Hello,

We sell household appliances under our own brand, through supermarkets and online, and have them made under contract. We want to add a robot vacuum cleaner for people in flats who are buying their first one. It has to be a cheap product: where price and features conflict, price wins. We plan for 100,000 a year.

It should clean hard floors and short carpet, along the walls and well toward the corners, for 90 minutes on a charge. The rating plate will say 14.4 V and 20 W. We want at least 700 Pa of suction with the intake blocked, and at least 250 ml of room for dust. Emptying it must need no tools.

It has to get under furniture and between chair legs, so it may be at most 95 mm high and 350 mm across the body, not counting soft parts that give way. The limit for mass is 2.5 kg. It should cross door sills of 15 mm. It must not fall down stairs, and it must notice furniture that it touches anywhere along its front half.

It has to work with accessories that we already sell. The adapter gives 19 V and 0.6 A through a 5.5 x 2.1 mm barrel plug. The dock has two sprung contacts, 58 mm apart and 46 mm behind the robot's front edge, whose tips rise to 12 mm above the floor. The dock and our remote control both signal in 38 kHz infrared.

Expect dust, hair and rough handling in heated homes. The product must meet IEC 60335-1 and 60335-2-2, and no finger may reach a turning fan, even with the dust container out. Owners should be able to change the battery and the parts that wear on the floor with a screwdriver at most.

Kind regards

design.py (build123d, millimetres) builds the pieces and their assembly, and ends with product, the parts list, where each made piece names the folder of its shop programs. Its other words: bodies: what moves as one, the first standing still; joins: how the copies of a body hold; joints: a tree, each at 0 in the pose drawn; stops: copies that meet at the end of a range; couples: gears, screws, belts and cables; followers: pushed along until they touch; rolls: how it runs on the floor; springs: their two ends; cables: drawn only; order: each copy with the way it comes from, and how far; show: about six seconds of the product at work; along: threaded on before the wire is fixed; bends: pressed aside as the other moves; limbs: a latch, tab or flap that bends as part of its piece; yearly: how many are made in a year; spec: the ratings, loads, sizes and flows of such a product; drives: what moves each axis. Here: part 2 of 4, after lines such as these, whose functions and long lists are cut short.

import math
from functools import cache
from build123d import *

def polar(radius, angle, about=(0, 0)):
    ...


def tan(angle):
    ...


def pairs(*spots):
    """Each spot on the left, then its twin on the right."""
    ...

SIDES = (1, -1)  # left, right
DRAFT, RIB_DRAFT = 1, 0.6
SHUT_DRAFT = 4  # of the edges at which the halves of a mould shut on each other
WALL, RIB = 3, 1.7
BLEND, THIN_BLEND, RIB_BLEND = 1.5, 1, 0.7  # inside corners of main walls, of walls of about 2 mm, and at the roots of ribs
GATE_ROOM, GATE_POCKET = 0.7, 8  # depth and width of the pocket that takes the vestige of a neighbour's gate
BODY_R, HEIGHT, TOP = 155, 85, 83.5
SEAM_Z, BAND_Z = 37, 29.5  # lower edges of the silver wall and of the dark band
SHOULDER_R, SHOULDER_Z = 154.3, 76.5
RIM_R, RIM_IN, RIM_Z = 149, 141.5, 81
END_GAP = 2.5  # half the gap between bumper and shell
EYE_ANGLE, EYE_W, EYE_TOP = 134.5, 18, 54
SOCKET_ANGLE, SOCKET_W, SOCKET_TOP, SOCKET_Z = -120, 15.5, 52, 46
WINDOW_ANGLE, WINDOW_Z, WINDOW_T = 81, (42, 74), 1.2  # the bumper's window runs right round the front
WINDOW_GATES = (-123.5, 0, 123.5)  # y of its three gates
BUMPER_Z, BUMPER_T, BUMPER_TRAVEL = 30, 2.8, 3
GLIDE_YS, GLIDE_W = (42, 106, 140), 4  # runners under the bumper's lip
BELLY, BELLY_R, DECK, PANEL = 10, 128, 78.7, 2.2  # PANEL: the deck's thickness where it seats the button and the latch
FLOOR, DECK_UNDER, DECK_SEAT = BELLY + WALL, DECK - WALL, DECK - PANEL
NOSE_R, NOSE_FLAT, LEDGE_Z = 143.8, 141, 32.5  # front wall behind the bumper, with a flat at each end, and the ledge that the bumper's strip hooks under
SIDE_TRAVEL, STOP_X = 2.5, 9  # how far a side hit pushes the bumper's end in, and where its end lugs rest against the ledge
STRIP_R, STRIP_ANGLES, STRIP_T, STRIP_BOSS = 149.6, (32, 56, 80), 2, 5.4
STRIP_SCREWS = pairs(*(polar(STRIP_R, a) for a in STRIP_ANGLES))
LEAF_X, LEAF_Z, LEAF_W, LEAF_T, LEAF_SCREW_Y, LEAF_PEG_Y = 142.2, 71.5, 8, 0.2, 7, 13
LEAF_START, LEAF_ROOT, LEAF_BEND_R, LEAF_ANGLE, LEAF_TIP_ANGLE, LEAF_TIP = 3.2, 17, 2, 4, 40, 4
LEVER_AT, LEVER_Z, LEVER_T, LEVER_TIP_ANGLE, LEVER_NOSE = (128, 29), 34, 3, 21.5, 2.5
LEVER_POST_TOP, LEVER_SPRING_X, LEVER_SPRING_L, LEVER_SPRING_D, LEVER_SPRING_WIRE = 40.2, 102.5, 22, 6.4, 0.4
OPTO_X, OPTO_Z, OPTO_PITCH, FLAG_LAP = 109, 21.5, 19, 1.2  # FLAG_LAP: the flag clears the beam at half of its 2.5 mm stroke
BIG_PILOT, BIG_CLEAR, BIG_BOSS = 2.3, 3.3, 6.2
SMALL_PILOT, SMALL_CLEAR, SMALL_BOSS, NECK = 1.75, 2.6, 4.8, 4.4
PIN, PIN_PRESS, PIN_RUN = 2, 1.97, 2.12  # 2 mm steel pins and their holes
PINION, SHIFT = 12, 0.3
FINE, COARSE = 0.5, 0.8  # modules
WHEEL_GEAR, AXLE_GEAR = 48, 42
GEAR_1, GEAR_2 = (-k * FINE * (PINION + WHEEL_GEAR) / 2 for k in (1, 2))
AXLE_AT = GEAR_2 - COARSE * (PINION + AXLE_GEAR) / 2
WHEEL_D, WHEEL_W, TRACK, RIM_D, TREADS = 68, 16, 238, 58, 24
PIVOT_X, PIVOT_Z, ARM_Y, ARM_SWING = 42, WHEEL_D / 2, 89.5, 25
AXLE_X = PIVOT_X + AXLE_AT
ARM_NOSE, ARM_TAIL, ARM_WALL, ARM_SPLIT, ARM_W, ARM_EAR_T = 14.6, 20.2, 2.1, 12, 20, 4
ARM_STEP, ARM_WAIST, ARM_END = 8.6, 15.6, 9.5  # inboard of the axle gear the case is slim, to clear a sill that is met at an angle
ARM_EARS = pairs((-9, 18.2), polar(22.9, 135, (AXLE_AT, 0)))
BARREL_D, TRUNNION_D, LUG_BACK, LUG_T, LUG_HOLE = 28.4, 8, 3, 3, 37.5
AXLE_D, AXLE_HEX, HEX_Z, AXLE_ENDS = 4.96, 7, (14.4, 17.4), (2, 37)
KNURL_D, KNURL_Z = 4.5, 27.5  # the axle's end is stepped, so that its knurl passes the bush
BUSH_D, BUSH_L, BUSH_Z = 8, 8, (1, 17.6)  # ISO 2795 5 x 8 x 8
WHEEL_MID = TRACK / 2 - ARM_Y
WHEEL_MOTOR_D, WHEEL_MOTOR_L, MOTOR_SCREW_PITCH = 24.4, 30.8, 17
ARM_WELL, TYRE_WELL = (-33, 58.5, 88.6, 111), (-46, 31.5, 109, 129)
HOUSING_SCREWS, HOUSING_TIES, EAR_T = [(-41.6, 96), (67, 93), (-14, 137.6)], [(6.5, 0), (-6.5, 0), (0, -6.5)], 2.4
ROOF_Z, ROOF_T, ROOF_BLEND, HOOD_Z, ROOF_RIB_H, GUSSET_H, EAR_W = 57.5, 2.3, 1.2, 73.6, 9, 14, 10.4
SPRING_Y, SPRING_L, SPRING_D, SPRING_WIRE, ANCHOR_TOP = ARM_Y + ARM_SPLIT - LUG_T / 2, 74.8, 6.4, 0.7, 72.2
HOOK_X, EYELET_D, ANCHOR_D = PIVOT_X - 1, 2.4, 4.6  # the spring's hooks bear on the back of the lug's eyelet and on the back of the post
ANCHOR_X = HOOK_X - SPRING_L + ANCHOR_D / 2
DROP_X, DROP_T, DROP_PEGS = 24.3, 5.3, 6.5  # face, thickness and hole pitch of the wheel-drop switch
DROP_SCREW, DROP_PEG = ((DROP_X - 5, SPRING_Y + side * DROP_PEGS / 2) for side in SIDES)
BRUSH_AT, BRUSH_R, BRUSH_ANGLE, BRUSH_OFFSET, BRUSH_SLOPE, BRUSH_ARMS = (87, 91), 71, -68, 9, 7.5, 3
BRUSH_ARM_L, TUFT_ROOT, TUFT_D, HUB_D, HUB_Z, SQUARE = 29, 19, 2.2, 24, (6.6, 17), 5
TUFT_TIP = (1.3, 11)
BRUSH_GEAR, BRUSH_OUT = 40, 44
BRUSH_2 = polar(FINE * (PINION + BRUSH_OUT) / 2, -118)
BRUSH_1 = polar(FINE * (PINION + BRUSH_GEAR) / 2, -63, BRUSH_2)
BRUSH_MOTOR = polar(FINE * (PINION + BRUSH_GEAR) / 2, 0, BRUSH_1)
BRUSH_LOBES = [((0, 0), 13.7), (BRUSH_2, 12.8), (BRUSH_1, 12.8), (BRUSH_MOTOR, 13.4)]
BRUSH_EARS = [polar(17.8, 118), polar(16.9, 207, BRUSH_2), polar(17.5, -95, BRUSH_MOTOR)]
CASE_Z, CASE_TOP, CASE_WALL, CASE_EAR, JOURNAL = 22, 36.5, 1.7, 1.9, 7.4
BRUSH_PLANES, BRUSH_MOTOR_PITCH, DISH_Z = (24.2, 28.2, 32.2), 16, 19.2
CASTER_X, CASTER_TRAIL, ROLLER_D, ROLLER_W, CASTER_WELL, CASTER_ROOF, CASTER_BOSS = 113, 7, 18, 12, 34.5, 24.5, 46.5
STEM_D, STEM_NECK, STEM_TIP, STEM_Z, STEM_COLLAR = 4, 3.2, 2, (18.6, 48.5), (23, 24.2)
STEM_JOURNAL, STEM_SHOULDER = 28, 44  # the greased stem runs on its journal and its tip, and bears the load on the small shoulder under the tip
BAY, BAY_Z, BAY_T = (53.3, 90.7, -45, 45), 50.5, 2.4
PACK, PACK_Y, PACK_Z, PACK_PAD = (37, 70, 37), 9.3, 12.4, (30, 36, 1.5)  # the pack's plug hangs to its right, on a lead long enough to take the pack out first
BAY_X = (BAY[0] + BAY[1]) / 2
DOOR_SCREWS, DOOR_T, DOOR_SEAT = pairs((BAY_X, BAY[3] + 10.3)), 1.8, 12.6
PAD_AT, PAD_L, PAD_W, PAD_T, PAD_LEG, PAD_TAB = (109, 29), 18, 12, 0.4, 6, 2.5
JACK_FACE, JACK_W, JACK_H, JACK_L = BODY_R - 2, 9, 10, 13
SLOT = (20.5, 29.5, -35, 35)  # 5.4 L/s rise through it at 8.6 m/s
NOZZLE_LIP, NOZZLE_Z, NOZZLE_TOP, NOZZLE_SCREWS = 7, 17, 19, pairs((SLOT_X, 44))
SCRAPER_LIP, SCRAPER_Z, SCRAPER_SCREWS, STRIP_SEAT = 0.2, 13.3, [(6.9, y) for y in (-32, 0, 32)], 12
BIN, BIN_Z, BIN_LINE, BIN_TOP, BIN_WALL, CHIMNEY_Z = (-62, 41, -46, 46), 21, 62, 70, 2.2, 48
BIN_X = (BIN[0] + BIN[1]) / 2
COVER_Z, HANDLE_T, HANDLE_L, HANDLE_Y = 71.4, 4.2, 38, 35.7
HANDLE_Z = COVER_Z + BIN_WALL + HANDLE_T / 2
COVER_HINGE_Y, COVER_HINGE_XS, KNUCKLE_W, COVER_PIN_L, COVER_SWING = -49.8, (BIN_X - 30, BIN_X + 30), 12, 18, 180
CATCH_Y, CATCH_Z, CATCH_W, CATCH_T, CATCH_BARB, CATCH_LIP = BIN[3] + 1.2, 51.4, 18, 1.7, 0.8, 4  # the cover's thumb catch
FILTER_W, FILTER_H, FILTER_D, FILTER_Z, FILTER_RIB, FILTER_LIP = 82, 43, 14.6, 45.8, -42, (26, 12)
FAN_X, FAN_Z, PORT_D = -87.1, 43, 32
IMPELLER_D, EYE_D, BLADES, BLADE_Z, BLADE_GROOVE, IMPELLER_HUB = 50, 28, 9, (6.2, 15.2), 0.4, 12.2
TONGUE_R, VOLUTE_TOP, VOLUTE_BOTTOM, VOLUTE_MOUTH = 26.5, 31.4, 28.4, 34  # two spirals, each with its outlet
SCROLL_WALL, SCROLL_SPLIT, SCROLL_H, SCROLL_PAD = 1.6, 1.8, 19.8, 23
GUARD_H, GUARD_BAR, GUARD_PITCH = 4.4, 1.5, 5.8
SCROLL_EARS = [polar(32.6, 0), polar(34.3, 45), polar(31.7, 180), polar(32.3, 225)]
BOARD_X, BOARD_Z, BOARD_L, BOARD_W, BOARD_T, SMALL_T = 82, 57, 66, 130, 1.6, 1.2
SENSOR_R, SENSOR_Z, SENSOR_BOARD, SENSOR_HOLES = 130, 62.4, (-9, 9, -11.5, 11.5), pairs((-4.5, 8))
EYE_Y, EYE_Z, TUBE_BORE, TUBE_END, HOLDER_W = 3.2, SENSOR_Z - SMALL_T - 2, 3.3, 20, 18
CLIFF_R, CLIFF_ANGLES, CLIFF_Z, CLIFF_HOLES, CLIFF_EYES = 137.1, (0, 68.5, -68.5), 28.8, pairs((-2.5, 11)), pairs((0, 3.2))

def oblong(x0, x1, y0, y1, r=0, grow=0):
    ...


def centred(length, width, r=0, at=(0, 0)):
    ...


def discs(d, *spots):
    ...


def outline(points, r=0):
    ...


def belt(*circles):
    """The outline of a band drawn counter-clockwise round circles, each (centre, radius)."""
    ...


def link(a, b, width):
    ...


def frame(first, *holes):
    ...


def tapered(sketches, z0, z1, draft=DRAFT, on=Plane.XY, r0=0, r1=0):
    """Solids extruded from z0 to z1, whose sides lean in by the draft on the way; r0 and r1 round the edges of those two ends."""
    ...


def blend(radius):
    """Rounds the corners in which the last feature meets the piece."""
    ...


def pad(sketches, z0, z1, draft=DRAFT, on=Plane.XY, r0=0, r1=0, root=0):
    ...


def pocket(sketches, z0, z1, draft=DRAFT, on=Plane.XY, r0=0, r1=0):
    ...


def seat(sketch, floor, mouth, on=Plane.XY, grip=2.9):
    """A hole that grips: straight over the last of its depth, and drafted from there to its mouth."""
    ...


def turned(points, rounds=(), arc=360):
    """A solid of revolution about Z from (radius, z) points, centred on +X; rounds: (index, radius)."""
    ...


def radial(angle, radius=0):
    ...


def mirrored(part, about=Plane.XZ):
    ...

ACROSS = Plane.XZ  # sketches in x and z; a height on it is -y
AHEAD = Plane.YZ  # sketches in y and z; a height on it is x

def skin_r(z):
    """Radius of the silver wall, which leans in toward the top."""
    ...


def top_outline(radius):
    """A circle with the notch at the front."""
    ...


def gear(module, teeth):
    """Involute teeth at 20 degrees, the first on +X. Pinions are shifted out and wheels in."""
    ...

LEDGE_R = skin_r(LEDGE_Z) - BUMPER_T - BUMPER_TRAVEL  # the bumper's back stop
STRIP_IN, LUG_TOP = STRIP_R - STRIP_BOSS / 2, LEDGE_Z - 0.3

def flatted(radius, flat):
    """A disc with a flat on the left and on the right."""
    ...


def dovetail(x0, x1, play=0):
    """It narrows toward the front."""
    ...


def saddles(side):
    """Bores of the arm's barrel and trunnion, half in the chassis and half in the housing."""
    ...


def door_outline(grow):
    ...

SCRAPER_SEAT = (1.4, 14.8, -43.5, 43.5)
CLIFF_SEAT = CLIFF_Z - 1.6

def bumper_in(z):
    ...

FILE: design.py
def band(inner, outer, z0, z1, angle):
    """A strip that follows the wall, inner and outer measured in from the skin."""
    return turned([(skin_r(z0) - inner, z0), (skin_r(z0) - outer, z0), (skin_r(z1) - outer, z1), (skin_r(z1) - inner, z1)], arc=2 * angle)


BOSS_TOP = BUMPER_Z + 7.5


@cache
def bumper_room():
    return turned([(0, 20), (bumper_in(20), 20), (bumper_in(75.4), 75.4), (RIM_R - 0.9, DECK + 0.1), (130, DECK + 1.2), (0, DECK + 1.2)], [(2, THIN_BLEND), (3, THIN_BLEND)])


@cache
def make_bumper():
    z0, z1 = WINDOW_Z
    with BuildPart() as p:
        add(turned([(0, BUMPER_Z), (skin_r(BUMPER_Z), BUMPER_Z), (SHOULDER_R, SHOULDER_Z), (RIM_R, RIM_Z), (0, RIM_Z)], [(2, 2), (3, 2)]))
        add(bumper_room(), mode=Mode.SUBTRACT)
        pocket(top_outline(RIM_IN + 0.2), DECK - 5, HEIGHT, 0)
        pocket(oblong(-200, END_GAP, -200, 200), 20, 90, 0)
        floor = WINDOW_T + 0.1
        add(turned([(skin_r(z0) - floor, z0 + 0.2), (skin_r(z0) + floor, z0 - 0.2), (skin_r(z1) + floor, z1 + 0.2), (skin_r(z1) - floor, z1 - 0.2)], arc=2 * WINDOW_ANGLE), mode=Mode.SUBTRACT)
        with BuildPart(mode=Mode.SUBTRACT):  # pockets under the window's gates
            add(band(floor, -1, z0 + 0.2 - GATE_ROOM, z0 + 1, WINDOW_ANGLE))
            add(tapered([oblong(0, 200, y - GATE_POCKET / 2, y + GATE_POCKET / 2) for y in WINDOW_GATES], BUMPER_Z, z1, 0), mode=Mode.INTERSECT)
        with BuildPart(mode=Mode.SUBTRACT):  # openings for the sensors behind the window
            add(turned([(148, 51), (158, 49), (158, 67), (148, 65)], arc=2 * WINDOW_ANGLE - 8))
            pocket([oblong(side * 60, side * 78, 40, 80) for side in SIDES], 160, 100, -2, AHEAD)
        with BuildPart():  # bosses for the strip
            pad([radial(side * a) * link((STRIP_R, 0), (BODY_R, 0), STRIP_BOSS) for a in STRIP_ANGLES for side in SIDES], BUMPER_Z, BOSS_TOP, -RIB_DRAFT)
            add(turned([(140, BUMPER_Z), (BODY_R - 1.5, BUMPER_Z), (BODY_R - 1.5, BOSS_TOP), (140, BOSS_TOP - 1.5)]), mode=Mode.INTERSECT)
        pocket(discs(SMALL_PILOT, *STRIP_SCREWS), BUMPER_Z - 1, BUMPER_Z + 5.5, 0)
        with BuildPart():  # runners that glide on the deck
            pad([oblong(2 * END_GAP, BODY_R, side * y, side * (y + GLIDE_W)) for y in GLIDE_YS for side in SIDES], DECK + 1, DECK, 0)
            add(turned([(RIM_IN + 0.3, DECK + 2), (RIM_IN + 0.3, DECK + 0.3), (RIM_IN + 0.9, DECK - 0.3), (RIM_R, DECK - 0.3), (RIM_R, DECK + 2)]), mode=Mode.INTERSECT)
    return p.part


@cache
def make_bumper_window():
    (z0, z1), t = WINDOW_Z, WINDOW_T
    with BuildPart() as p:
        add(turned([(skin_r(z0) - t, z0 + 0.2), (skin_r(z0), z0 + 0.2), (skin_r(z1), z1 - 0.15), (skin_r(z1) - t, z1 - 0.25)], arc=2 * WINDOW_ANGLE - 0.15))
    return p.part


@cache
def make_bumper_strip():
    with BuildPart() as p:
        pad(discs(2 * BODY_R), BUMPER_Z, BUMPER_Z - STRIP_T, 10)
        pocket([flatted(STRIP_IN, NOSE_FLAT + SIDE_TRAVEL), oblong(-200, END_GAP, -200, 200)], 20, 40, 0)
        lugs = [oblong(STOP_X - 4, STOP_X, side * (NOSE_FLAT + SIDE_TRAVEL), side * (LEDGE_R + 1)) for side in SIDES]  # they stand up into the ledge's notches
        pad([*lugs, dovetail(STRIP_IN, LEDGE_R + 2)], BUMPER_Z, LUG_TOP, 0)
        chamfer(p.edges().group_by(Axis.Z)[-1], 0.5)
        pocket(discs(SMALL_CLEAR, *STRIP_SCREWS), 20, 40, 0)
    return p.part


def notch_outline(width, top, inset, foot=0, r=0):
    """A notch of the rear wall, seen from outside."""
    half = lambda z: width / 2 - inset + ((top + SEAM_Z) / 2 - z) * tan(SHUT_DRAFT)
    return outline([(side * half(z), z) for side, z in ((1, SEAM_Z + foot), (1, top - inset), (-1, top - inset), (-1, SEAM_Z + foot))], r)


def wall_plate(width, top):
    """Fills a notch of the rear wall, with a flange behind it; on +X."""
    half = lambda w: math.degrees(w / 2 / BODY_R)
    with BuildPart() as p:
        pad(notch_outline(width, top, 0.05), BODY_R - WALL - 1.4, BODY_R, RIB_DRAFT, AHEAD)
        add(band(WALL + 1, 0.1, SEAM_Z - 1, top + 1, half(width + 4)), mode=Mode.INTERSECT)
        add(band(WALL + 1.9, WALL + 0.4, SEAM_Z - 1.8, top + 2, half(width + 10)))
        pocket([oblong(140, 160, side * (width / 2 + 2.5), side * 20) for side in SIDES], 30, 60, 0)
    return p.part


@cache
def make_receiver_window():
    with BuildPart() as p:
        add(wall_plate(EYE_W, EYE_TOP))
        pocket(notch_outline(EYE_W, EYE_TOP, 1.6, 1.5, 1), BODY_R - 2, 140, -2, AHEAD)
    return p.part


@cache
def make_socket_holder():
    at = (0, SOCKET_Z)
    with BuildPart() as p:
        add(wall_plate(SOCKET_W, SOCKET_TOP))
        pad(centred(JACK_W + 3, JACK_H + 3, 1, at), BODY_R - 4, BODY_R - 9, DRAFT, AHEAD)
        seat(centred(JACK_W - 0.08, JACK_H - 0.08, 0, at), JACK_FACE, 140, AHEAD)
        pocket(discs(6.6, at), JACK_FACE - 0.1, BODY_R + 1, -10, AHEAD)  # takes a 5.5 x 2.1 barrel plug
    return p.part


# Wheel drive, built about the motor axis with x forward and z outward from the motor's face

def arm_outline(grow=0):
    return belt(((0, 0), ARM_NOSE + grow), ((AXLE_AT, 0), ARM_TAIL + grow))


def arm_waist(grow=0):
    middle = ((GEAR_2, 0), ARM_WAIST + grow)
    return belt(((0, 0), ARM_NOSE + grow), middle, ((AXLE_AT, 0), ARM_END + grow), middle)


def arm_ears():
    return [link(at, (at[0] + (3 if at[0] < AXLE_AT else 0), at[1] * 0.75), 5.4) for at in ARM_EARS]


GEAR_PLANES = ((3, 6.5), (7.2, 10.7), (11.4, 17.4))
GEAR_PINS = (0.9, 2.9)  # where the two 2 x 18 pins begin
MOTOR_SCREWS = pairs((0, MOTOR_SCREW_PITCH / 2))


@cache
def make_arm_case_right():
    axle = (AXLE_AT, 0)
    with BuildPart() as p:
        pad(arm_outline(), ARM_SPLIT, 0)
        with BuildPart(mode=Mode.SUBTRACT):
            pad(arm_outline(5), ARM_STEP, -1, 0)
            pocket(arm_waist(), ARM_SPLIT, 0, r1=THIN_BLEND + 2)
            blend(THIN_BLEND)
        pad(discs(BARREL_D + 0.1), 3, -7)
        pad(arm_ears(), ARM_SPLIT, ARM_SPLIT - 6)
        pad(outline([(-LUG_BACK, 10), (7, 10), (3.4, LUG_HOLE + 3.4), (-LUG_BACK, LUG_HOLE + 3.4)], 2), ARM_SPLIT, ARM_SPLIT - LUG_T, 0)
        pad(arm_outline(-1.1), ARM_SPLIT, ARM_SPLIT + 1.2, 3)  # register for the cover
        pocket(arm_outline(-ARM_WALL), ARM_SPLIT + 1.2, ARM_STEP + 2, r1=THIN_BLEND)
        pocket(arm_waist(-ARM_WALL), ARM_SPLIT + 1.2, 2, r1=THIN_BLEND)
        pocket(discs(WHEEL_MOTOR_D + 0.3), 0, -8, -DRAFT, r0=RIB_BLEND)
        pad(discs(5, (GEAR_1, 0)), 1, GEAR_PLANES[0][0] - 0.2, 0)
        pad(discs(4.4, (GEAR_2, 0)), 1, GEAR_PLANES[1][0] - 0.2, root=0.5)
        pad(discs(BUSH_D + 3.8, axle), 1, BUSH_Z[0] + BUSH_L)
        seat(discs(BUSH_D - 0.09, axle), BUSH_Z[0], ARM_SPLIT, grip=4.5)
        add(Pos(*axle, BUSH_Z[0] + BUSH_L - 0.4) * turned([(0, 0), (BUSH_D / 2 - 0.1, 0), (BUSH_D / 2 + 0.4, 0.5), (0, 0.5)]), mode=Mode.SUBTRACT)
        for x, z in zip((GEAR_1, GEAR_2), GEAR_PINS):
            seat(discs(PIN_PRESS, (x, 0)), z, ARM_SPLIT)
        pocket([discs(6.3), discs(BIG_CLEAR, *MOTOR_SCREWS)], -1, 3, 0)
        pocket([discs(SMALL_PILOT + 0.08, *ARM_EARS), discs(EYELET_D, (HOOK_X - PIVOT_X + EYELET_D / 2, LUG_HOLE))], ARM_SPLIT + 2, 0, RIB_DRAFT)
    return p.part


@cache
def make_arm_case_left():
    return mirrored(make_arm_case_right())


@cache
def make_arm_cover():
    axle, inside, bush_end = (AXLE_AT, 0), ARM_W - 2, BUSH_Z[1] + BUSH_L
    with BuildPart() as p:
        pad(arm_outline(), ARM_SPLIT, ARM_W, r1=THIN_BLEND + 2)
        pad(arm_ears(), ARM_SPLIT, ARM_SPLIT + ARM_EAR_T)
        pocket(arm_outline(-ARM_WALL + 0.1), ARM_SPLIT, inside, r1=THIN_BLEND)
        pocket(arm_outline(-1), ARM_SPLIT, ARM_SPLIT + 1.4, 3)
        pad(discs(12), ARM_W - 1, ARM_W + 1.1, 0, root=RIB_BLEND)
        pad(discs(TRUNNION_D + 0.1), ARM_W, ARM_W + 6)
        pocket(discs(4.4), inside - 1, ARM_W + 4.2)
        pad(discs(5, (GEAR_1, 0)), inside + 1, GEAR_PLANES[2][0] + 0.2, root=0.5)
        pad(discs(5, (GEAR_2, 0)), inside - 0.1, ARM_W + 2.1, 0)
        pad(discs(BUSH_D + 3.8, axle), inside + 1, bush_end + 1.1, root=THIN_BLEND)
        seat(discs(BUSH_D - 0.09, axle), bush_end, ARM_SPLIT)
        add(Pos(*axle, inside - 0.1) * turned([(0, 0), (BUSH_D / 2 + 0.4, 0), (BUSH_D / 2 - 0.1, 0.5), (0, 0.5)]), mode=Mode.SUBTRACT)
        pocket(discs(AXLE_D + 0.7, axle), ARM_W, bush_end + 2, 0)
        for x, z in zip((GEAR_1, GEAR_2), GEAR_PINS):
            seat(discs(PIN + 0.08, (x, 0)), z + 18.15, 10)
        pocket(discs(SMALL_CLEAR, *ARM_EARS), ARM_SPLIT + ARM_EAR_T, ARM_SPLIT, -DRAFT)
    return p.part


PINION_L = 4.5


@cache
def make_pinion():
    with BuildPart() as p:
        pad(gear(FINE, PINION), 0, PINION_L, 0)
        pocket(discs(1.98), -1, PINION_L + 1, 0)  # pressed on the knurled 2 mm motor shaft
    return p.part


def cluster(teeth, width, module, length):
    """A wheel with a pinion on top, which turn together on a pin."""
    with BuildPart() as p:
        pad(gear(FINE, teeth), 0, width, 0)
        pad(gear(module, PINION), width, length, 0)
        pocket(frame(discs(FINE * teeth - 4.6), discs(6)), 0, width - 1.8, 3)
        pocket(discs(PIN_RUN), -1, length + 1, 0)
    return p.part


@cache
def make_first_gear():
    return cluster(WHEEL_GEAR, 3.5, FINE, GEAR_PLANES[2][0] - GEAR_PLANES[0][0])


@cache
def make_second_gear():
    return cluster(WHEEL_GEAR, 3.5, COARSE, GEAR_PLANES[2][1] + 0.3 - GEAR_PLANES[1][0])


def hexagon(flats):
    with BuildSketch() as s:
        RegularPolygon(flats / 2, 6, major_radius=False)
    return s.sketch


@cache
def make_axle_gear():
    z0, z1 = GEAR_PLANES[2]
    with BuildPart() as p:
        pad(gear(COARSE, AXLE_GEAR), z0, z1, 0)
        web = frame(discs(COARSE * AXLE_GEAR - 7), discs(12))
        pocket(web, z0 + 1.8, z0, -3)
        pocket(web, z1 - 1.8, z1, -3)
        pad(discs(8.6), z0, BUSH_Z[0] + BUSH_L + 0.3, 0)
        pocket(discs(AXLE_D + 0.14), 0, z1, 0)
        pocket(hexagon(AXLE_HEX + 0.1), *HEX_Z, 0)
    return p.part


@cache
def make_axle():
    with BuildPart() as p:
        pad(discs(AXLE_D), AXLE_ENDS[0], KNURL_Z, 0)
        pad(discs(KNURL_D), KNURL_Z, AXLE_ENDS[1], 0)
        ends = p.edges().group_by(Axis.Z)
        chamfer(ends[0] + ends[-1], 0.4)
        pad(hexagon(AXLE_HEX), *HEX_Z, 0)
    return p.part


def make_bush():
    with BuildPart() as p:
        add(turned([(2.51, 0), (BUSH_D / 2 - 0.3, 0), (BUSH_D / 2, 0.3), (BUSH_D / 2, BUSH_L - 0.3), (BUSH_D / 2 - 0.3, BUSH_L), (2.51, BUSH_L)]))
    return p.part


HUB_GRIP = 4  # middle of the straight part of the bore


@cache
def make_wheel_hub():
    """About the middle of the tread, z outward."""
    half, rim, boss = WHEEL_W / 2, RIM_D / 2, KNURL_Z - WHEEL_MID
    with BuildPart() as p:
        add(turned([(0, boss), (5, boss), (5.1, half - 4.5), (rim - 1.9, half - 4.5), (rim - 1.7, -half), (rim - 0.1, -half), (rim, -1.5), (rim + 1, -1.4), (rim + 1, 1.4), (rim, 1.5), (rim - 0.1, half),
                    (rim - 1.7, half), (rim - 1.9, half - 2.5), (5.1, half - 2.5), (5, half), (0, half)], [(k, THIN_BLEND) for k in (2, 3, 12, 13)]))
        pad([Rot(0, 0, 60 * k) * oblong(4, rim - 1, -0.7, 0.7) for k in range(6)], half - 3, half - 0.5, 0)
        for end in SIDES:  # pressed on the axle's knurl
            seat(discs(KNURL_D - 0.06), HUB_GRIP, end * (half + 1))
    return p.part


@cache
def make_tyre():
    half, rim, tread = WHEEL_W / 2, RIM_D / 2, WHEEL_D / 2
    with BuildPart() as p:
        with BuildPart():  # two staggered rows of blocks
            for side in SIDES:
                pad([Rot(0, 0, 360 / TREADS * (k + (side < 0) / 2)) * oblong(tread - 4, tread + 1, -2.9, 2.9) for k in range(TREADS)], 0, side * half)
            add(turned([(0, -half), (tread - 0.5, -half), (tread, 0), (tread - 0.5, half), (0, half)]), mode=Mode.INTERSECT)
        add(turned([(0, -half), (tread - 2, -half), (tread - 1.7, 0), (tread - 2, half), (0, half)]))
        add(turned([(0, -half), (rim - 0.1, -half), (rim, -1.5), (rim + 1, -1.4), (rim + 1, 1.4), (rim, 1.5), (rim - 0.1, half), (0, half)]), mode=Mode.SUBTRACT)
    return p.part


def lug_edge(z):
    """Where the back of the spring lug stands at height z, with the wheel fully dropped."""
    return PIVOT_X - (z - PIVOT_Z) * tan(ARM_SWING) - LUG_BACK / math.cos(math.radians(ARM_SWING))


def hood(grow, z0, z1):
    with BuildPart() as p:
        pad(oblong(*TYRE_WELL, 0, grow), z0, z1)
        fillet(p.edges().group_by(Axis.Z)[-1].filter_by(Axis.Y), 29 + grow)
        fillet([e for k in (0, -1) for e in p.faces().sort_by(Axis.Y)[k].edges() if e.center().Z > z0 + 1], BLEND + grow)
    return p.part


def ear_root():
    """Widens an ear, with a gusset on each side of its screw; the housing's wall lies toward +X."""
    with BuildPart() as p:
        pad([oblong(-1.5, 8.5, side * (EAR_W / 2 - RIB), side * EAR_W / 2) for side in SIDES], 0, EAR_T + GUSSET_H, RIB_DRAFT)
        add(tapered(outline([(-1.5, 0), (8.5, 0), (8.5, EAR_T + GUSSET_H), (6, EAR_T + GUSSET_H), (-1.5, EAR_T + 1)]), -EAR_W, EAR_W, 0, ACROSS), mode=Mode.INTERSECT)
        pad(oblong(-1.5, 8.5, -EAR_W / 2, EAR_W / 2), 0, EAR_T, RIB_DRAFT)
    return p.part


@cache
def make_wheel_housing_left():
    with BuildPart() as p:
        pad(oblong(*ARM_WELL, 2 + WALL, WALL), PIVOT_Z, ROOF_Z, r1=ROOF_BLEND + ROOF_T)
        add(hood(WALL, PIVOT_Z, HOOD_Z))
        blend(ROOF_BLEND)
        pocket(oblong(DROP_X - 7.3, DROP_X + 0.3, SPRING_Y, SPRING_Y + 6.4), ROOF_Z, ROOF_Z + 2, 0)  # seat of the drop switch
        pad([link((x, y), (x + dx, y + dy), 7.4) for (x, y), (dx, dy) in zip(HOUSING_SCREWS, HOUSING_TIES)], PIVOT_Z, PIVOT_Z + EAR_T, 0)
        with Locations(*(Pos(x, y, PIVOT_Z) * Rot(0, 0, math.degrees(math.atan2(dy, dx))) for (x, y), (dx, dy) in zip(HOUSING_SCREWS, HOUSING_TIES))):
            add(ear_root())
        with BuildPart():  # ribs over the arm's upper stop, which bears the weight of someone who steps on the robot
            pad([oblong(x - RIB / 2, x + RIB / 2, ARM_WELL[2] - 2.4, TYRE_WELL[2]) for x in (AXLE_X - 3, AXLE_X + 3)], ROOF_Z - 3, ROOF_Z + ROOF_RIB_H)
            add(tapered(outline([(ARM_WELL[2] - 2.4, ROOF_Z - 4), (TYRE_WELL[2], ROOF_Z - 4), (TYRE_WELL[2], HOOD_Z), (ARM_WELL[2] - 2.4, ROOF_Z + 2)]), -BODY_R, BODY_R, 0, AHEAD), mode=Mode.INTERSECT)
        pocket(oblong(*ARM_WELL, 2), PIVOT_Z, ROOF_Z - ROOF_T, r1=ROOF_BLEND)
        add(hood(0, PIVOT_Z, HOOD_Z - WALL), mode=Mode.SUBTRACT)
        add(saddles(1), mode=Mode.SUBTRACT)
        pad(centred(8, 3, 0, (AXLE_X, ARM_Y + ARM_SPLIT)), PIVOT_Z + ARM_TAIL, ROOF_Z - 1, 0)  # upper stop of the arm
        pocket(oblong(lug_edge(ROOF_Z), PIVOT_X + 8, SPRING_Y - 2.2, SPRING_Y + 2.2), ROOF_Z - 3, ROOF_Z + 1, 0)  # its end is the lower stop
        pad(discs(ANCHOR_D, (ANCHOR_X, SPRING_Y)), ANCHOR_TOP, ROOF_Z - 1, -RIB_DRAFT)
        with BuildPart():  # gusset of the spring's post
            pad(oblong(ANCHOR_X, ANCHOR_X + 16, SPRING_Y - RIB / 2, SPRING_Y + RIB / 2), ROOF_Z - 1, ANCHOR_TOP)
            add(tapered(outline([(ANCHOR_X, ROOF_Z - 1), (ANCHOR_X + 15, ROOF_Z - 1), (ANCHOR_X, ANCHOR_TOP - 4)]), 0, -BODY_R, 0, ACROSS), mode=Mode.INTERSECT)
        pocket(discs(SMALL_PILOT, (ANCHOR_X, SPRING_Y)), ANCHOR_TOP - 8, ANCHOR_TOP + 1, 0)
        pad(discs(2.1, DROP_PEG), ROOF_Z - 1, ROOF_Z + 2.8, 0)
        pad(discs(SMALL_BOSS, DROP_SCREW), ROOF_Z - 1, ROOF_Z - 5)
        pocket(discs(SMALL_PILOT, DROP_SCREW), ROOF_Z - 6, ROOF_Z + 1, 0)
        pocket(discs(BIG_CLEAR, *HOUSING_SCREWS), PIVOT_Z - 1, PIVOT_Z + 3, 0)
    return p.part


@cache
def make_wheel_housing_right():
    return mirrored(make_wheel_housing_left())


def make_coil(outer, wire, length):
    with BuildPart() as p:
        pad(frame(discs(outer), discs(outer - 2 * wire)), 0, length, 0)
    return p.part


def make_arm_spring():
    return make_coil(SPRING_D, SPRING_WIRE, SPRING_L)


def make_lever_spring():
    return make_coil(LEVER_SPRING_D, LEVER_SPRING_WIRE, LEVER_SPRING_L)


# Side brush drives, built about the brush's axis with z from the floor

def case_outline(grow=0):
    return belt(*((at, r + grow) for at, r in BRUSH_LOBES))


def case_ears():
    nearest = lambda at: min((centre for centre, _ in BRUSH_LOBES), key=lambda centre: math.dist(centre, at))
    return [link(at, tuple((a + 0.35 * (c - a)) for a, c in zip(at, nearest(at))), 6.8) for at in BRUSH_EARS]


CASE_FLOOR, COVER_T = CASE_Z + CASE_WALL, 1.6
BRUSH_MOTOR_SCREWS = [(BRUSH_MOTOR[0], BRUSH_MOTOR[1] + side * BRUSH_MOTOR_PITCH / 2) for side in SIDES]
BRUSH_PINS, CLUSTER_L = ((BRUSH_1, CASE_Z + 1), (BRUSH_2, CASE_Z)), 7  # where the two 2 x 14 pins begin


@cache
def make_brush_case_left():
    with BuildPart() as p:
        pad(case_outline(), CASE_TOP, CASE_Z)
        pad(case_ears(), CASE_TOP, CASE_TOP - CASE_EAR, 0)
        pocket(case_outline(-CASE_WALL), CASE_TOP, CASE_FLOOR)
        pad(discs(11.7), CASE_Z + 0.5, HUB_Z[1] + 1.5)
        pad(discs(10), CASE_Z + 0.5, BRUSH_PLANES[0] - 0.1, 0)
        for at, top in ((BRUSH_2, BRUSH_PLANES[0]), (BRUSH_1, BRUSH_PLANES[1])):
            pad(discs(4.4, at), CASE_Z + 0.5, top - 0.2)
        for at, z in BRUSH_PINS:
            seat(discs(PIN_PRESS, at), z, CASE_TOP)
        pocket(discs(JOURNAL + 0.32), BRUSH_PLANES[0], HUB_Z[1], RIB_DRAFT)
        pocket(discs(BIG_CLEAR, *BRUSH_EARS), CASE_TOP - 3, CASE_TOP + 1, 0)
    return p.part


@cache
def make_brush_case_right():
    return mirrored(make_brush_case_left())


@cache
def make_brush_cover_left():
    with BuildPart() as p:
        pad([case_outline(), *case_ears()], CASE_TOP, CASE_TOP + COVER_T, 0)
        pad(frame(case_outline(-CASE_WALL - 0.12), case_outline(-CASE_WALL - 1.12)), CASE_TOP + 0.5, CASE_TOP - 1.2, 0)
        pad(discs(4.4), CASE_TOP + 0.5, BRUSH_PLANES[0] + 3.7, RIB_DRAFT)  # keeps the output gear down
        pad(discs(3.34), BRUSH_PLANES[0] + 4, BRUSH_PLANES[0] + 0.9, 0)
        pocket(discs(2), CASE_TOP + COVER_T, CASE_TOP - 5)
        for at, gear_z in ((BRUSH_2, BRUSH_PLANES[0]), (BRUSH_1, BRUSH_PLANES[1])):
            pad(discs(4.6, at), CASE_TOP + 0.5, gear_z + CLUSTER_L + 0.2)
        for at, z in BRUSH_PINS:
            pocket(discs(PIN + 0.1, at), CASE_Z, z + 14.15, 0)
        pocket([discs(6.3, BRUSH_MOTOR), discs(2.3, *BRUSH_MOTOR_SCREWS), discs(BIG_CLEAR, *BRUSH_EARS)], CASE_TOP - 0.1, CASE_TOP + 3, 0)
    return p.part

@cache
def make_brush_cover_right():
    return mirrored(make_brush_cover_left())


@cache
def make_brush_gear():
    return cluster(BRUSH_GEAR, 3, FINE, CLUSTER_L)


BARB_Z = 10.6


@cache
def make_brush_shaft():
    """The output gear with its journal and a split square end, on which the brush snaps."""
    z, half = BRUSH_PLANES[0], SQUARE / 2
    with BuildPart() as p:
        pad(gear(FINE, BRUSH_OUT), z, z + 3.5, 0)
        pad(discs(JOURNAL + 0.06), z, HUB_Z[1] + 0.1, RIB_DRAFT)
        pad(centred(SQUARE, SQUARE, 0.5), HUB_Z[1] + 0.2, BARB_Z - 1.8, RIB_DRAFT)
        barb = [(half - 0.3, BARB_Z - 1.8), (half + 0.4, BARB_Z - 0.5), (half + 0.4, BARB_Z - 0.2), (half - 0.2, BARB_Z + 0.1)]
        pad(outline(barb + [(-y, h) for y, h in reversed(barb)]), -1.5, 1.5, 0, AHEAD)
        pocket(centred(8, 1.5), HUB_Z[1] - 1, 5, -DRAFT)
        pocket(discs(3.56), HUB_Z[1] + 1.5, z + 4, 0)
    return p.part


def brush_arm(k):
    """Plane at the root of an arm of the right brush; its z runs down the arm toward the tip of the tuft."""
    way = Rot(0, 0, 360 / BRUSH_ARMS * k) * Pos(0, BRUSH_OFFSET, TUFT_TIP[0] / 2 + BRUSH_R * math.sin(math.radians(BRUSH_SLOPE))) * Rot(0, 90 + BRUSH_SLOPE, 0)
    return Plane(way)


@cache
def make_tuft():
    with BuildPart() as p:
        pad(discs(TUFT_D), TUFT_ROOT, BRUSH_ARM_L + 0.5, 0)
        for z, high, wide in ((BRUSH_ARM_L + 0.5, TUFT_D, TUFT_D), (BRUSH_ARM_L + 6, 2.1, 4.6), (BRUSH_R, *TUFT_TIP)):
            with BuildSketch(Plane.XY.offset(z)):
                Ellipse(high / 2, wide / 2) if wide > high else Circle(high / 2)
        loft(ruled=True)
    return p.part


@cache
def make_brush_hub_right():
    z0, z1 = HUB_Z
    with BuildPart() as p:
        add(turned([(0, z0), (HUB_D / 2 - 2.5, z0), (HUB_D / 2, z0 + 2), (HUB_D / 2, z0 + 4.4), (HUB_D / 2 - 0.4, z1 - 1), (0, z1 - 1)], [(1, 3)]))
        for k in range(BRUSH_ARMS):
            pad(discs(5.2), 3, BRUSH_ARM_L, DRAFT, brush_arm(k))
            pocket(discs(TUFT_D), TUFT_ROOT, BRUSH_ARM_L + 1, 0, brush_arm(k))
        pocket(discs(HUB_D - 4.4), z1, z0 + 2.4, 3)
        pad(discs(11), z0 + 1, z1, 2)
        pocket(discs(7.4), BARB_Z, z0 - 1, -2)
        pocket(centred(SQUARE + 0.05, SQUARE + 0.05, 0.4), z0, z1 + 1, 0)
    return p.part


@cache
def make_brush_hub_left():
    return mirrored(make_brush_hub_right())


FELT = (14.5, JOURNAL + 0.2, 1.5)


def make_felt_washer():
    with BuildPart() as p:
        pad(frame(discs(FELT[0]), discs(FELT[1])), 0, FELT[2], 0)
    return p.part


# Caster and bumper levers

@cache
def make_caster_fork():
    axle, cheek = (-CASTER_TRAIL, ROLLER_D / 2), ROLLER_W / 2 + 0.3
    with BuildPart() as p:
        with BuildPart():
            pad([oblong(-16, 16, side * cheek, side * (cheek + 2.7)) for side in SIDES], 21, 1, RIB_DRAFT)
            skid = ((-2.5, 3.6), 1.5), ((10.6, 12), 1.5)  # lifts the roller on to a sill
            add(tapered(belt((axle, 3.8), *skid, ((11, 22), 1.5), ((-11.4, 22), 1.5)), -12, 12, 0, ACROSS), mode=Mode.INTERSECT)
        add(turned([(0, STEM_Z[0]), (4.2, STEM_Z[0]), (4.3, 20.4), (14.4, 20.4), (14.5, 18), (16, 18), (15.8, 22.4), (4.3, 22.4), (4.2, STEM_COLLAR[0]), (0, STEM_COLLAR[0])]))
        pocket(discs(STEM_D - 0.08), STEM_Z[0] - 1, CASTER_ROOF, 0)
        pocket(discs(PIN_PRESS, axle), -12, 12, 0, ACROSS)
    return p.part


@cache
def make_caster_roller():
    r, half, bore = ROLLER_D / 2, ROLLER_W / 2, PIN_RUN / 2
    with BuildPart() as p:
        with BuildSketch(Plane.XZ):
            with BuildLine():
                ThreePointArc((r - 1.1, -half), (r, 0), (r - 1.1, half))
                side = [(r - 2.7, half), (r - 2.9, 1), (3, 1), (2.8, half), (bore, half)]
                Polyline((r - 1.1, half), *side, *((x, -z) for x, z in reversed(side)), (r - 1.1, -half))
            make_face()
        revolve(axis=Axis.Z)
    return p.part


STEM_GROOVE, RING_CORD = (CASTER_BOSS + 0.2, CASTER_BOSS + 0.8, 1.6), 0.4  # for an O-ring 1.6 x 0.4, which lets the caster pull out for cleaning
STEM_FLANGE = 7


def stem_profile():
    """Without the groove."""
    r, neck, tip, (z0, z1), (c0, c1) = STEM_D / 2, STEM_NECK / 2, STEM_TIP / 2, STEM_Z, STEM_COLLAR
    return [(0, z0), (r - 0.3, z0), (r, z0 + 0.3), (r, c0), (STEM_FLANGE / 2, c0), (STEM_FLANGE / 2, c1), (r, c1), (r, STEM_JOURNAL), (neck, STEM_JOURNAL + 1),
            (neck, STEM_SHOULDER), (tip, STEM_SHOULDER), (tip, z1 - 0.4), (tip - 0.4, z1), (0, z1)]


@cache
def make_caster_stem():
    g0, g1, groove = STEM_GROOVE
    with BuildPart() as p:
        add(turned(stem_profile()))
        pocket(frame(discs(STEM_D), discs(groove)), g0, g1, 0)
    return p.part


@cache
def make_bumper_lever_left():
    """About its post, with z from the floor."""
    z0, z1 = LEVER_Z + 0.05, LEVER_Z + LEVER_T
    reach = polar(bumper_in(z1) - LEVER_NOSE, LEVER_TIP_ANGLE)
    tip, seat = (reach[0] - LEVER_AT[0], reach[1] - LEVER_AT[1]), (LEVER_SPRING_X - LEVER_AT[0], LEVER_SPRING_L / 2 - LEVER_AT[1])
    with BuildPart() as p:
        pad([belt(((0, 0), 4.2), (tip, LEVER_NOSE)), belt(((0, 0), 4.2), ((seat[0], 0), 2.6))], z0, z1, 0)
        pad([centred(4, -seat[1], 0, (seat[0], seat[1] / 2)), centred(8, 2, 0, (seat[0], seat[1] + 1)), centred(4.4, 7, 1.2, seat)], z0, z1, 0)
        pad(discs(8), z1 - 1, LEVER_POST_TOP - 0.25)
        pad(centred(1.4, 4, 0.3, (OPTO_X - LEVER_AT[0], FLAG_LAP - 2)), z0 + 1, OPTO_Z + 5, RIB_DRAFT)  # flag that breaks the light beam
        pocket(discs(NECK + 0.4), z0 - 1, LEVER_POST_TOP, 0)
    return p.part


@cache
def make_bumper_lever_right():
    return mirrored(make_bumper_lever_left())


def leaf_path(length):
    """The centres of the leaf spring's two bends in plan, as (x, y) points, and the angle of the straight between them; length is its straight, free part."""
    first = (LEAF_X + LEAF_T + LEAF_BEND_R, LEAF_ROOT)
    way = 90 - LEAF_ANGLE
    knee = polar(length, way, polar(LEAF_BEND_R + LEAF_T, way + 90, first))
    second = polar(LEAF_BEND_R, way + 90, knee)
    return first, second, way


def leaf_length():
    """The length at which the leaf's knee just meets the bumper."""
    wall = bumper_in(LEAF_Z + LEAF_W / 2) - LEAF_BEND_R - LEAF_T
    _, (x, y), way = leaf_path(0)
    along = x * math.cos(math.radians(way)) + y * math.sin(math.radians(way))
    return -along + math.sqrt(along**2 + wall**2 - x * x - y * y)


@cache
def make_leaf_spring():
    """In plan as it sits on the left, about its middle height."""
    first, second, way = leaf_path(leaf_length())
    out = way + LEAF_TIP_ANGLE
    with BuildPart() as p:
        with BuildSketch(Plane.XY.offset(-LEAF_W / 2)):
            with BuildLine():
                ends = []
                for r, q in ((LEAF_BEND_R + LEAF_T, LEAF_BEND_R), (LEAF_BEND_R, LEAF_BEND_R + LEAF_T)):
                    ends.append(((first[0] - r, LEAF_START), polar(LEAF_TIP, out, polar(q, out - 90, second))))
                    Line(ends[-1][0], polar(r, 180, first))
                    CenterArc(first, r, 180, -LEAF_ANGLE)
                    Line(polar(r, way + 90, first), polar(q, way - 90, second))
                    CenterArc(second, q, way - 90, LEAF_TIP_ANGLE)
                    Line(polar(q, out - 90, second), ends[-1][1])
                for a, b in zip(*ends):
                    Line(a, b)
            make_face()
        extrude(amount=LEAF_W)
        pocket([discs(SMALL_CLEAR, (LEAF_SCREW_Y, 0)), discs(2.2, (LEAF_PEG_Y, 0))], LEAF_X - 1, LEAF_X + 1, 0, AHEAD)
    return p.part


# Underside

@cache
def make_battery_door():
    with BuildPart() as p:
        pad(door_outline(0), BELLY, BELLY + DOOR_T, 0)
        pad(discs(9.4, *DOOR_SCREWS), BELLY + 1, DOOR_SEAT + DOOR_T)
        pad([centred(1.2, 66, 0, (BAY_X + k * 9.3, PACK_Y)) for k in SIDES], BELLY + 1, PACK_Z, 0)
        pad([centred(1.3, 2 * BAY[3] - 4, 0, (BAY_X + k * 18, 0)) for k in SIDES], BELLY + 1, PACK_Z + 3.2)
        pocket(discs(6.2, *DOOR_SCREWS), DOOR_SEAT, BELLY - 1, -DRAFT)
        pocket(discs(BIG_CLEAR, *DOOR_SCREWS), BELLY, DOOR_SEAT + 3, 0)
    return p.part


def make_battery_pad():
    with BuildPart() as p:
        pad(centred(*PACK_PAD[:2], 3), 0, PACK_PAD[2], 0)
    return p.part


PAD_REACH = PAD_W / 2 - 2 * PAD_T - 0.2  # where the bends begin
PAD_TOP = FLOOR + PAD_T * (math.pi / 2 * 1.38 - 1) + PAD_TAB  # of the legs, before they are folded


def charging_pad(folded):
    z, inner = BELLY - PAD_T, PAD_REACH + PAD_T
    knee = FLOOR - PAD_T if folded else PAD_TOP
    with BuildPart() as p:
        with BuildSketch(AHEAD.offset(-PAD_LEG / 2)):
            add(oblong(-inner - PAD_T, inner + PAD_T, z, 30, 2 * PAD_T))
            add([oblong(-inner, inner, BELLY, 40, PAD_T), oblong(-20, 20, knee, 40)], mode=Mode.SUBTRACT)
            for side in SIDES if folded else ():
                end = inner + 2 * PAD_T + PAD_TAB
                add(frame(oblong(side * inner, side * 20, 0, FLOOR + PAD_T, 2 * PAD_T), oblong(side * (inner + PAD_T), side * 30, -5, FLOOR, PAD_T), oblong(-40, 40, -10, knee), oblong(side * end, side * 40, 0, 40)))
        extrude(amount=PAD_LEG)
        pad(pad_face(), z, BELLY, 0)
    return p.part


@cache
def make_charging_pad():
    """Its two legs pass through the floor and are folded over."""
    return charging_pad(folded=True)


def pad_face():
    """The contact face, relieved beside the two legs."""
    half = PAD_LEG / 2
    return frame(centred(PAD_L, PAD_W, 1.5), *(oblong(-half - 0.8, half + 0.8, side * PAD_REACH, side * PAD_W) for side in SIDES),
                 *(oblong(k * half, k * (half + 0.8), side * (PAD_REACH - 0.6), side * PAD_W) for k in SIDES for side in SIDES))


@cache
def make_nozzle():
    with BuildPart() as p:
        pad(oblong(*SLOT, 4.5, 2.5), NOZZLE_Z, NOZZLE_LIP)
        pad([oblong(*SLOT, 6, 5), link(*NOZZLE_SCREWS, 6.4)], NOZZLE_Z, NOZZLE_TOP, 0)
        pocket(oblong(*SLOT, 2), NOZZLE_TOP, NOZZLE_LIP - 1, -2)
        pocket(oblong(*SLOT, 2), NOZZLE_LIP + 3, NOZZLE_LIP - 1, -22)
        pocket(discs(SMALL_CLEAR, *NOZZLE_SCREWS), NOZZLE_Z - 1, NOZZLE_TOP + 1, 0)
    return p.part


def scraper_foot():
    return oblong(*SCRAPER_SEAT, 1, -0.3)


@cache
def make_scraper():
    _, x1, _, y = SCRAPER_SEAT
    blade = [(x1 - 2, y - 2), (x1 + 5.3, y + 6), (x1 + 6.4, y + 5), (x1 - 0.5, y - 2.6)]
    with BuildPart() as p:
        pad(outline(blade + [(u, -v) for u, v in reversed(blade)]), SCRAPER_Z - 1, SCRAPER_LIP, RIB_DRAFT)
        pocket(frame(centred(100, 120), scraper_foot()), BELLY - 0.2, SCRAPER_Z, 0)
        pad(scraper_foot(), SCRAPER_Z, SCRAPER_Z - 1.5, 0)
        chamfer(p.faces().sort_by(Axis.Z)[-1].edges(), 0.3)
        pocket(discs(NECK + 0.2, *SCRAPER_SCREWS), BELLY, SCRAPER_Z + 1, 0)
    return p.part


@cache
def make_scraper_strip():
    x0, x1, _, y = SCRAPER_SEAT
    with BuildPart() as p:
        pad(oblong(x0 + 0.3, x1 - 2.7, 0.4 - y, y - 0.4, 1), STRIP_SEAT, STRIP_SEAT - 1.6, 0)
        pocket(discs(SMALL_CLEAR, *SCRAPER_SCREWS), BELLY, SCRAPER_Z, 0)
    return p.part


@cache
def make_drop_sensor_holder():
    with BuildPart() as p:
        pad(centred(6.9, 13.7, 1.9), CLIFF_SEAT, CLIFF_SEAT - 7)
        pad(oblong(-5.5, 3.45, -8, 8, 1.9), CLIFF_SEAT, CLIFF_Z - 0.05, 0)
        pocket(discs(4.4, *CLIFF_EYES), CLIFF_SEAT - 8, CLIFF_Z, -RIB_DRAFT)
    return p.part


@cache
def make_wall_sensor_holder():
    """Slips on to the board's edge; its flange lies behind the shell's wall, and its tubes reach up to the bumper's window."""
    eyes, edge, under = [(side * EYE_Y, EYE_Z) for side in SIDES], SENSOR_BOARD[1], SENSOR_Z - SMALL_T
    with BuildPart() as p:
        pad(oblong(-HOLDER_W / 2, HOLDER_W / 2, EYE_Z - 3.6, SENSOR_Z + 1.3, 0.5), edge + 0.8, edge - 0.5, 0, AHEAD)
        pad(oblong(0.5 - HOLDER_W / 2, HOLDER_W / 2 - 0.5, SENSOR_Z, SENSOR_Z + 1.3), edge, edge - 1.8, 0, AHEAD)
        pad(link(*eyes, 6.4), edge + 0.8, TUBE_END, DRAFT, AHEAD)
        pad(oblong(-0.6, 0.6, EYE_Z - 2.8, under - 0.1), edge, edge - 4.5, DRAFT, AHEAD)
        pocket(oblong(-HOLDER_W, HOLDER_W, under - 0.05, SENSOR_Z + 0.05), edge + 0.05, 0, 0, AHEAD)
        pocket(discs(TUBE_BORE, *eyes), edge - 1, TUBE_END + 1, -RIB_DRAFT, AHEAD)
    return p.part


# Dust bin

def bin_outline(grow=0):
    return oblong(*BIN, 4.5 + grow, grow)


BARB_W, COVER_AXIS, CATCH_KNEE = 8, (COVER_HINGE_Y, COVER_Z), CATCH_Z - 2.4
CATCH_INSIDE = [(CATCH_Y - 0.1, COVER_Z), (CATCH_Y + 0.15, CATCH_KNEE - 0.6), (CATCH_Y + CATCH_LIP + 0.4, CATCH_KNEE - CATCH_LIP - 0.8)]
BIN_FLOOR = BIN_Z + BIN_WALL
FLAP_LAND, FLAP_T = 3, 0.3  # under 100 Pa open the flap
FLAP_ROOT = SLOT[1] - 0.4


@cache
def make_bin():
    with BuildPart() as p:
        pad(bin_outline(), BIN_LINE, BIN_Z)
        pad(bin_outline(), BIN_LINE, BIN_TOP, RIB_DRAFT)
        pocket(bin_outline(0.2 - BIN_WALL), BIN_TOP, BIN_FLOOR, r1=BIN_WALL / 2)
        pad(oblong(SLOT[0], SLOT[1] + FLAP_LAND - 1.6, *SLOT[2:], 3.6, 1.6), BIN_FLOOR - 1, CHIMNEY_Z, root=BIN_WALL / 2)
        pocket(oblong(*SLOT, 2), BIN_Z, CHIMNEY_Z + 1, RIB_DRAFT)
        with BuildPart():  # ribs that wedge the filter against the rear wall
            pad([oblong(FILTER_RIB, FILTER_RIB + 1.3, side * (FILTER_W / 2 - 5), side * BIN[3]) for side in SIDES], BIN_TOP - 4, BIN_FLOOR - 0.5, -RIB_DRAFT)
            pad([oblong(FILTER_RIB - 11, FILTER_RIB - 9.7, side * (FILTER_W / 2 + 0.5), side * BIN[3]) for side in SIDES], FILTER_Z, BIN_FLOOR - 0.5, -RIB_DRAFT)
            add(tapered(bin_outline(-0.8), BIN_TOP, BIN_Z), mode=Mode.INTERSECT)
        blend(0.4)
        pad([centred(8, 1.3, 0.4, (BIN[0] + 11, y)) for y in (-25, 25)], BIN_FLOOR - 0.5, FILTER_Z - FILTER_H / 2, 0)  # they hold the filter above the floor's round corner
        tip = CATCH_Y + CATCH_BARB
        pad(outline([(BIN[3] - 1, CATCH_Z), (tip, CATCH_Z), (tip, CATCH_Z + 0.5), (BIN[3] - 1, CATCH_Z + 5.5)]), BIN_X - BARB_W / 2, BIN_X + BARB_W / 2, 0, AHEAD)
        with BuildSketch(mode=Mode.PRIVATE) as lug:  # the open cover lies on its shoulder
            add(discs(4.8, COVER_AXIS))
            add(oblong(COVER_HINGE_Y - 2.4, COVER_HINGE_Y + 2.4, BIN_LINE, COVER_Z))
            add(oblong(COVER_HINGE_Y - 4, BIN[2] + 1, BIN_LINE, COVER_Z - BIN_WALL))
            add(discs(PIN_RUN + 0.08, COVER_AXIS), mode=Mode.SUBTRACT)
        with BuildPart():
            pad(lug.sketch, BIN[0], BIN[1], 0, AHEAD)
            add(tapered([oblong(x + k * (KNUCKLE_W / 2 + 0.1), x + k * (COVER_PIN_L / 2 + 0.1), COVER_HINGE_Y - 4, BIN[2] + 2) for x in COVER_HINGE_XS for k in SIDES], BIN_LINE, TOP, RIB_DRAFT), mode=Mode.INTERSECT)
        with BuildPart():  # flat seat for the fan's seal
            pad(discs(PORT_D + 9.4, (0, FAN_Z)), BIN[0], BIN[0] + 1, -45, AHEAD)
            pocket(oblong(-70, 0, -30, 30), BIN_LINE, BIN_TOP, 0)
        pocket(discs(PORT_D, (0, FAN_Z)), BIN[0] - 1, BIN[0] + 5, 0, AHEAD)
        with BuildPart(mode=Mode.SUBTRACT):  # chamfer that leads the bin over the fan's seal
            pad(bin_outline(1), BIN_Z, BIN_Z + 3, 0)
            pocket(bin_outline(-BIN_WALL), BIN_Z, BIN_Z + 3, -45)
    return p.part


HANDLE_LUG = (HANDLE_Y + 0.25, HANDLE_Y + 3.25)


@cache
def make_bin_cover():
    top, lip = COVER_Z + BIN_WALL, -BIN_WALL - 0.1
    with BuildPart() as p:
        pad(bin_outline(1), COVER_Z, top, 0)
        outer = CATCH_Y + CATCH_T  # the catch: a thumb under its lip bends it off the barb and lifts the cover
        pad(outline([(BIN[3], top), (BIN[3], COVER_Z), *CATCH_INSIDE, (outer + CATCH_LIP, CATCH_KNEE - CATCH_LIP), (outer, CATCH_KNEE), (outer, top)]), BIN_X - CATCH_W / 2, BIN_X + CATCH_W / 2, 0, AHEAD)
        pocket(oblong(BIN_X - BARB_W / 2 - 0.3, BIN_X + BARB_W / 2 + 0.3, CATCH_Z - 0.02, CATCH_Z + 4), -BIN[3], -outer - 1, 0, ACROSS)
        with BuildSketch(mode=Mode.PRIVATE) as knuckle:
            add([discs(2 * BIN_WALL, COVER_AXIS), oblong(COVER_HINGE_Y, BIN[2], COVER_Z, top)])
            add(discs(PIN_PRESS, COVER_AXIS), mode=Mode.SUBTRACT)
        for x in COVER_HINGE_XS:
            pad(knuckle.sketch, x - KNUCKLE_W / 2, x + KNUCKLE_W / 2, 0, AHEAD)
        pad(frame(bin_outline(lip), bin_outline(lip - 1.2)), COVER_Z + 0.5, COVER_Z - 2.9, 0)
        pad([centred(10, 1.4, 0.4, (BIN[0] + 11, y)) for y in (-25, 25)], COVER_Z + 0.5, FILTER_Z + FILTER_H / 2 + 0.3)  # keep the filter down
        scoop = (BIN_X - HANDLE_L + 10, 0)  # room for a finger under the handle
        pad(centred(21.6, 33.6, 7.8, scoop), COVER_Z + 0.5, COVER_Z - 3.2, 10)
        pocket(centred(18.6, 30.6, 6.3, scoop), top, COVER_Z - 1.5, 10)
        lug = frame(belt(((BIN_X, HANDLE_Z), 2.8), ((BIN_X - 4, top - 0.7), 0.5), ((BIN_X + 4, top - 0.7), 0.5)), discs(PIN_RUN + 0.08, (BIN_X, HANDLE_Z)))
        for side in SIDES:
            pad(lug, side * HANDLE_LUG[0], side * HANDLE_LUG[1], 0, ACROSS)
    return p.part


@cache
def make_bin_handle():
    """About its pins."""
    half = HANDLE_T / 2
    with BuildPart() as p:
        bail = frame(oblong(-HANDLE_L, 20, -HANDLE_Y, HANDLE_Y, 8), oblong(3.6 - HANDLE_L, 30, 3.2 - HANDLE_Y, HANDLE_Y - 3.2, 4.6), oblong(0, 40, -50, 50))
        for side in SIDES:
            pad(bail, 0, side * half, 0)
            pad(discs(HANDLE_T - 0.1), side * (HANDLE_Y - 7), side * HANDLE_Y, 0, ACROSS)
        pocket(discs(PIN_PRESS), -HANDLE_Y - 1, HANDLE_Y + 1, 0, ACROSS)
    return p.part


FLAP = (SLOT[0] - 0.6, SLOT[1] + FLAP_LAND - 0.6, SLOT[2] - 0.6, SLOT[3] + 0.6)


def make_inlet_flap():
    with BuildPart() as p:
        pad(oblong(*FLAP, 2.5), CHIMNEY_Z, CHIMNEY_Z + FLAP_T, 0)
    return p.part


# The filter frame is built with z forward from its rim, which lies on a seal against the bin's rear wall.
FILTER_SEAL = 2
FILTER_AT = Pos(BIN[0] + BIN_WALL - 0.2 + (BIN_TOP - FILTER_Z) * tan(DRAFT) + 0.7 * FILTER_SEAL, 0, FILTER_Z) * Rot(0, -DRAFT, 0) * AHEAD.location
FILTER_WALL, FINE_FILTER = 1.6, (FILTER_W - 3.6, FILTER_H - 3.6, 13)


@cache
def make_filter_frame():
    gap = lambda y: FILTER_RIB - FILTER_AT.position.X - (BIN_TOP - 4 - FILTER_Z - y) * tan(RIB_DRAFT) + y * tan(DRAFT) - 0.03
    with BuildPart() as p:
        pad(centred(FILTER_W, FILTER_H, 3), 0, FILTER_D)
        pocket(centred(FILTER_W - 2 * FILTER_WALL, FILTER_H - 2 * FILTER_WALL, 1.6), 0, FILTER_D - FILTER_WALL, RIB_DRAFT)
        pocket([centred(21, 15, 1.5, (x, y)) for x in (-23.5, 0, 23.5) for y in (-8.6, 8.6)], FILTER_D - 2, FILTER_D + 1, 0)
        width, reach = FILTER_LIP  # a finger lifts the filter by this lip; the wrong way round it lands on the bin's rim
        pad(centred(width, 2, 0.6, (0, FILTER_H / 2 - 1.3)), FILTER_D - 0.1, FILTER_D + reach)
        half = FILTER_H / 2 - 2
        rail = outline([(-half, FILTER_D - 0.5), (half, FILTER_D - 0.5), (half, gap(half)), (3 - half, gap(3 - half)), (-half, FILTER_D + 0.1)])
        for side in SIDES:
            pad(rail, side * (FILTER_W / 2 - 3.6), side * (FILTER_W / 2 - 2), 0, AHEAD)
    return p.part


SEALS = {  # outline, opening and thickness of each seal; soft polyurethane foam, squeezed by 30 to 33%
    "nozzle": (lambda: oblong(*SLOT, 5.6, 3.6), lambda: oblong(*SLOT, 2.4, 0.4), 3),
    "cover": (lambda: bin_outline(1.05), lambda: bin_outline(-BIN_WALL - 0.2), 2),
    "filter": (lambda: centred(FILTER_W, FILTER_H, 3.5), lambda: centred(FILTER_W - 6.4, FILTER_H - 6.4, 1), FILTER_SEAL),
    "fan": (lambda: discs(PORT_D + 9), lambda: discs(PORT_D), 3)}


def seal(name):
    outer, inner, thickness = SEALS[name]
    with BuildPart() as p:
        pad(frame(outer(), inner()), 0, thickness, 0)
    return p.part


def make_nozzle_seal():
    return seal("nozzle")


def make_cover_seal():
    return seal("cover")


def make_filter_seal():
    return seal("filter")


def make_fan_seal():
    return seal("fan")


# Fan, built with z forward from the motor's face, x to the left and y up

def volute(grow, mouth):
    """Two spirals with their tangential outlets, the upper one to the right and the lower one to the left."""
    spirals = [(polar(TONGUE_R + grow, tongue), polar(end + grow, tongue + 135)) for tongue, end in ((-45, VOLUTE_TOP), (135, VOLUTE_BOTTOM))]
    throat = polar(TONGUE_R, 135)[1] - grow
    with BuildSketch() as s:
        with BuildLine():
            for (tongue, end), (other, _) in (spirals, spirals[::-1]):
                TangentArc(end, tongue, tangent=(end[1], 0))
                Line(end, other)
        make_face()
        add([oblong(-mouth, 0, throat, VOLUTE_TOP + grow), oblong(0, mouth, -throat, -VOLUTE_BOTTOM - grow)])
    return s.sketch


def scroll_ears():
    return [link(at, (at[0] * 0.85, at[1] * 0.85), 5.4) for at in SCROLL_EARS]


def between_mouths():
    """The room between the leaning ends of the two outlets."""
    return tapered(centred(2 * VOLUTE_MOUTH, 100), SCROLL_SPLIT, SCROLL_PAD, SHUT_DRAFT)[0]


@cache
def make_scroll():
    inside = SCROLL_WALL / 2
    with BuildPart() as p:
        pad(volute(SCROLL_WALL, VOLUTE_MOUTH + 4), SCROLL_SPLIT, SCROLL_H, 2, r1=inside + SCROLL_WALL)
        add(between_mouths(), mode=Mode.INTERSECT)
        pad(scroll_ears(), SCROLL_SPLIT, SCROLL_SPLIT + 6)
        pad(discs(PORT_D + 10), SCROLL_H - 0.5, SCROLL_PAD, 5, root=inside)
        pocket(volute(0, VOLUTE_MOUTH + 4), SCROLL_SPLIT, SCROLL_H - SCROLL_WALL, 2, r1=inside)
        pocket(discs(PORT_D + 6), SCROLL_H - 2, SCROLL_PAD - SCROLL_WALL, 5, r1=inside)
        pad(discs(EYE_D + 3), SCROLL_PAD - 1, SCROLL_PAD - GUARD_H, root=inside)
        bars = [centred(GUARD_BAR, 40, 0, (k * GUARD_PITCH, 0)) for k in (-1.5, -0.5, 0.5, 1.5)]  # they keep a finger off the impeller
        pocket(frame(discs(EYE_D - 0.6), *bars, centred(40, GUARD_BAR)), SCROLL_PAD - GUARD_H, SCROLL_PAD, RIB_DRAFT)
        pocket(discs(SMALL_PILOT + 0.08, *SCROLL_EARS), 0, SCROLL_PAD + 1, RIB_DRAFT)
    return p.part
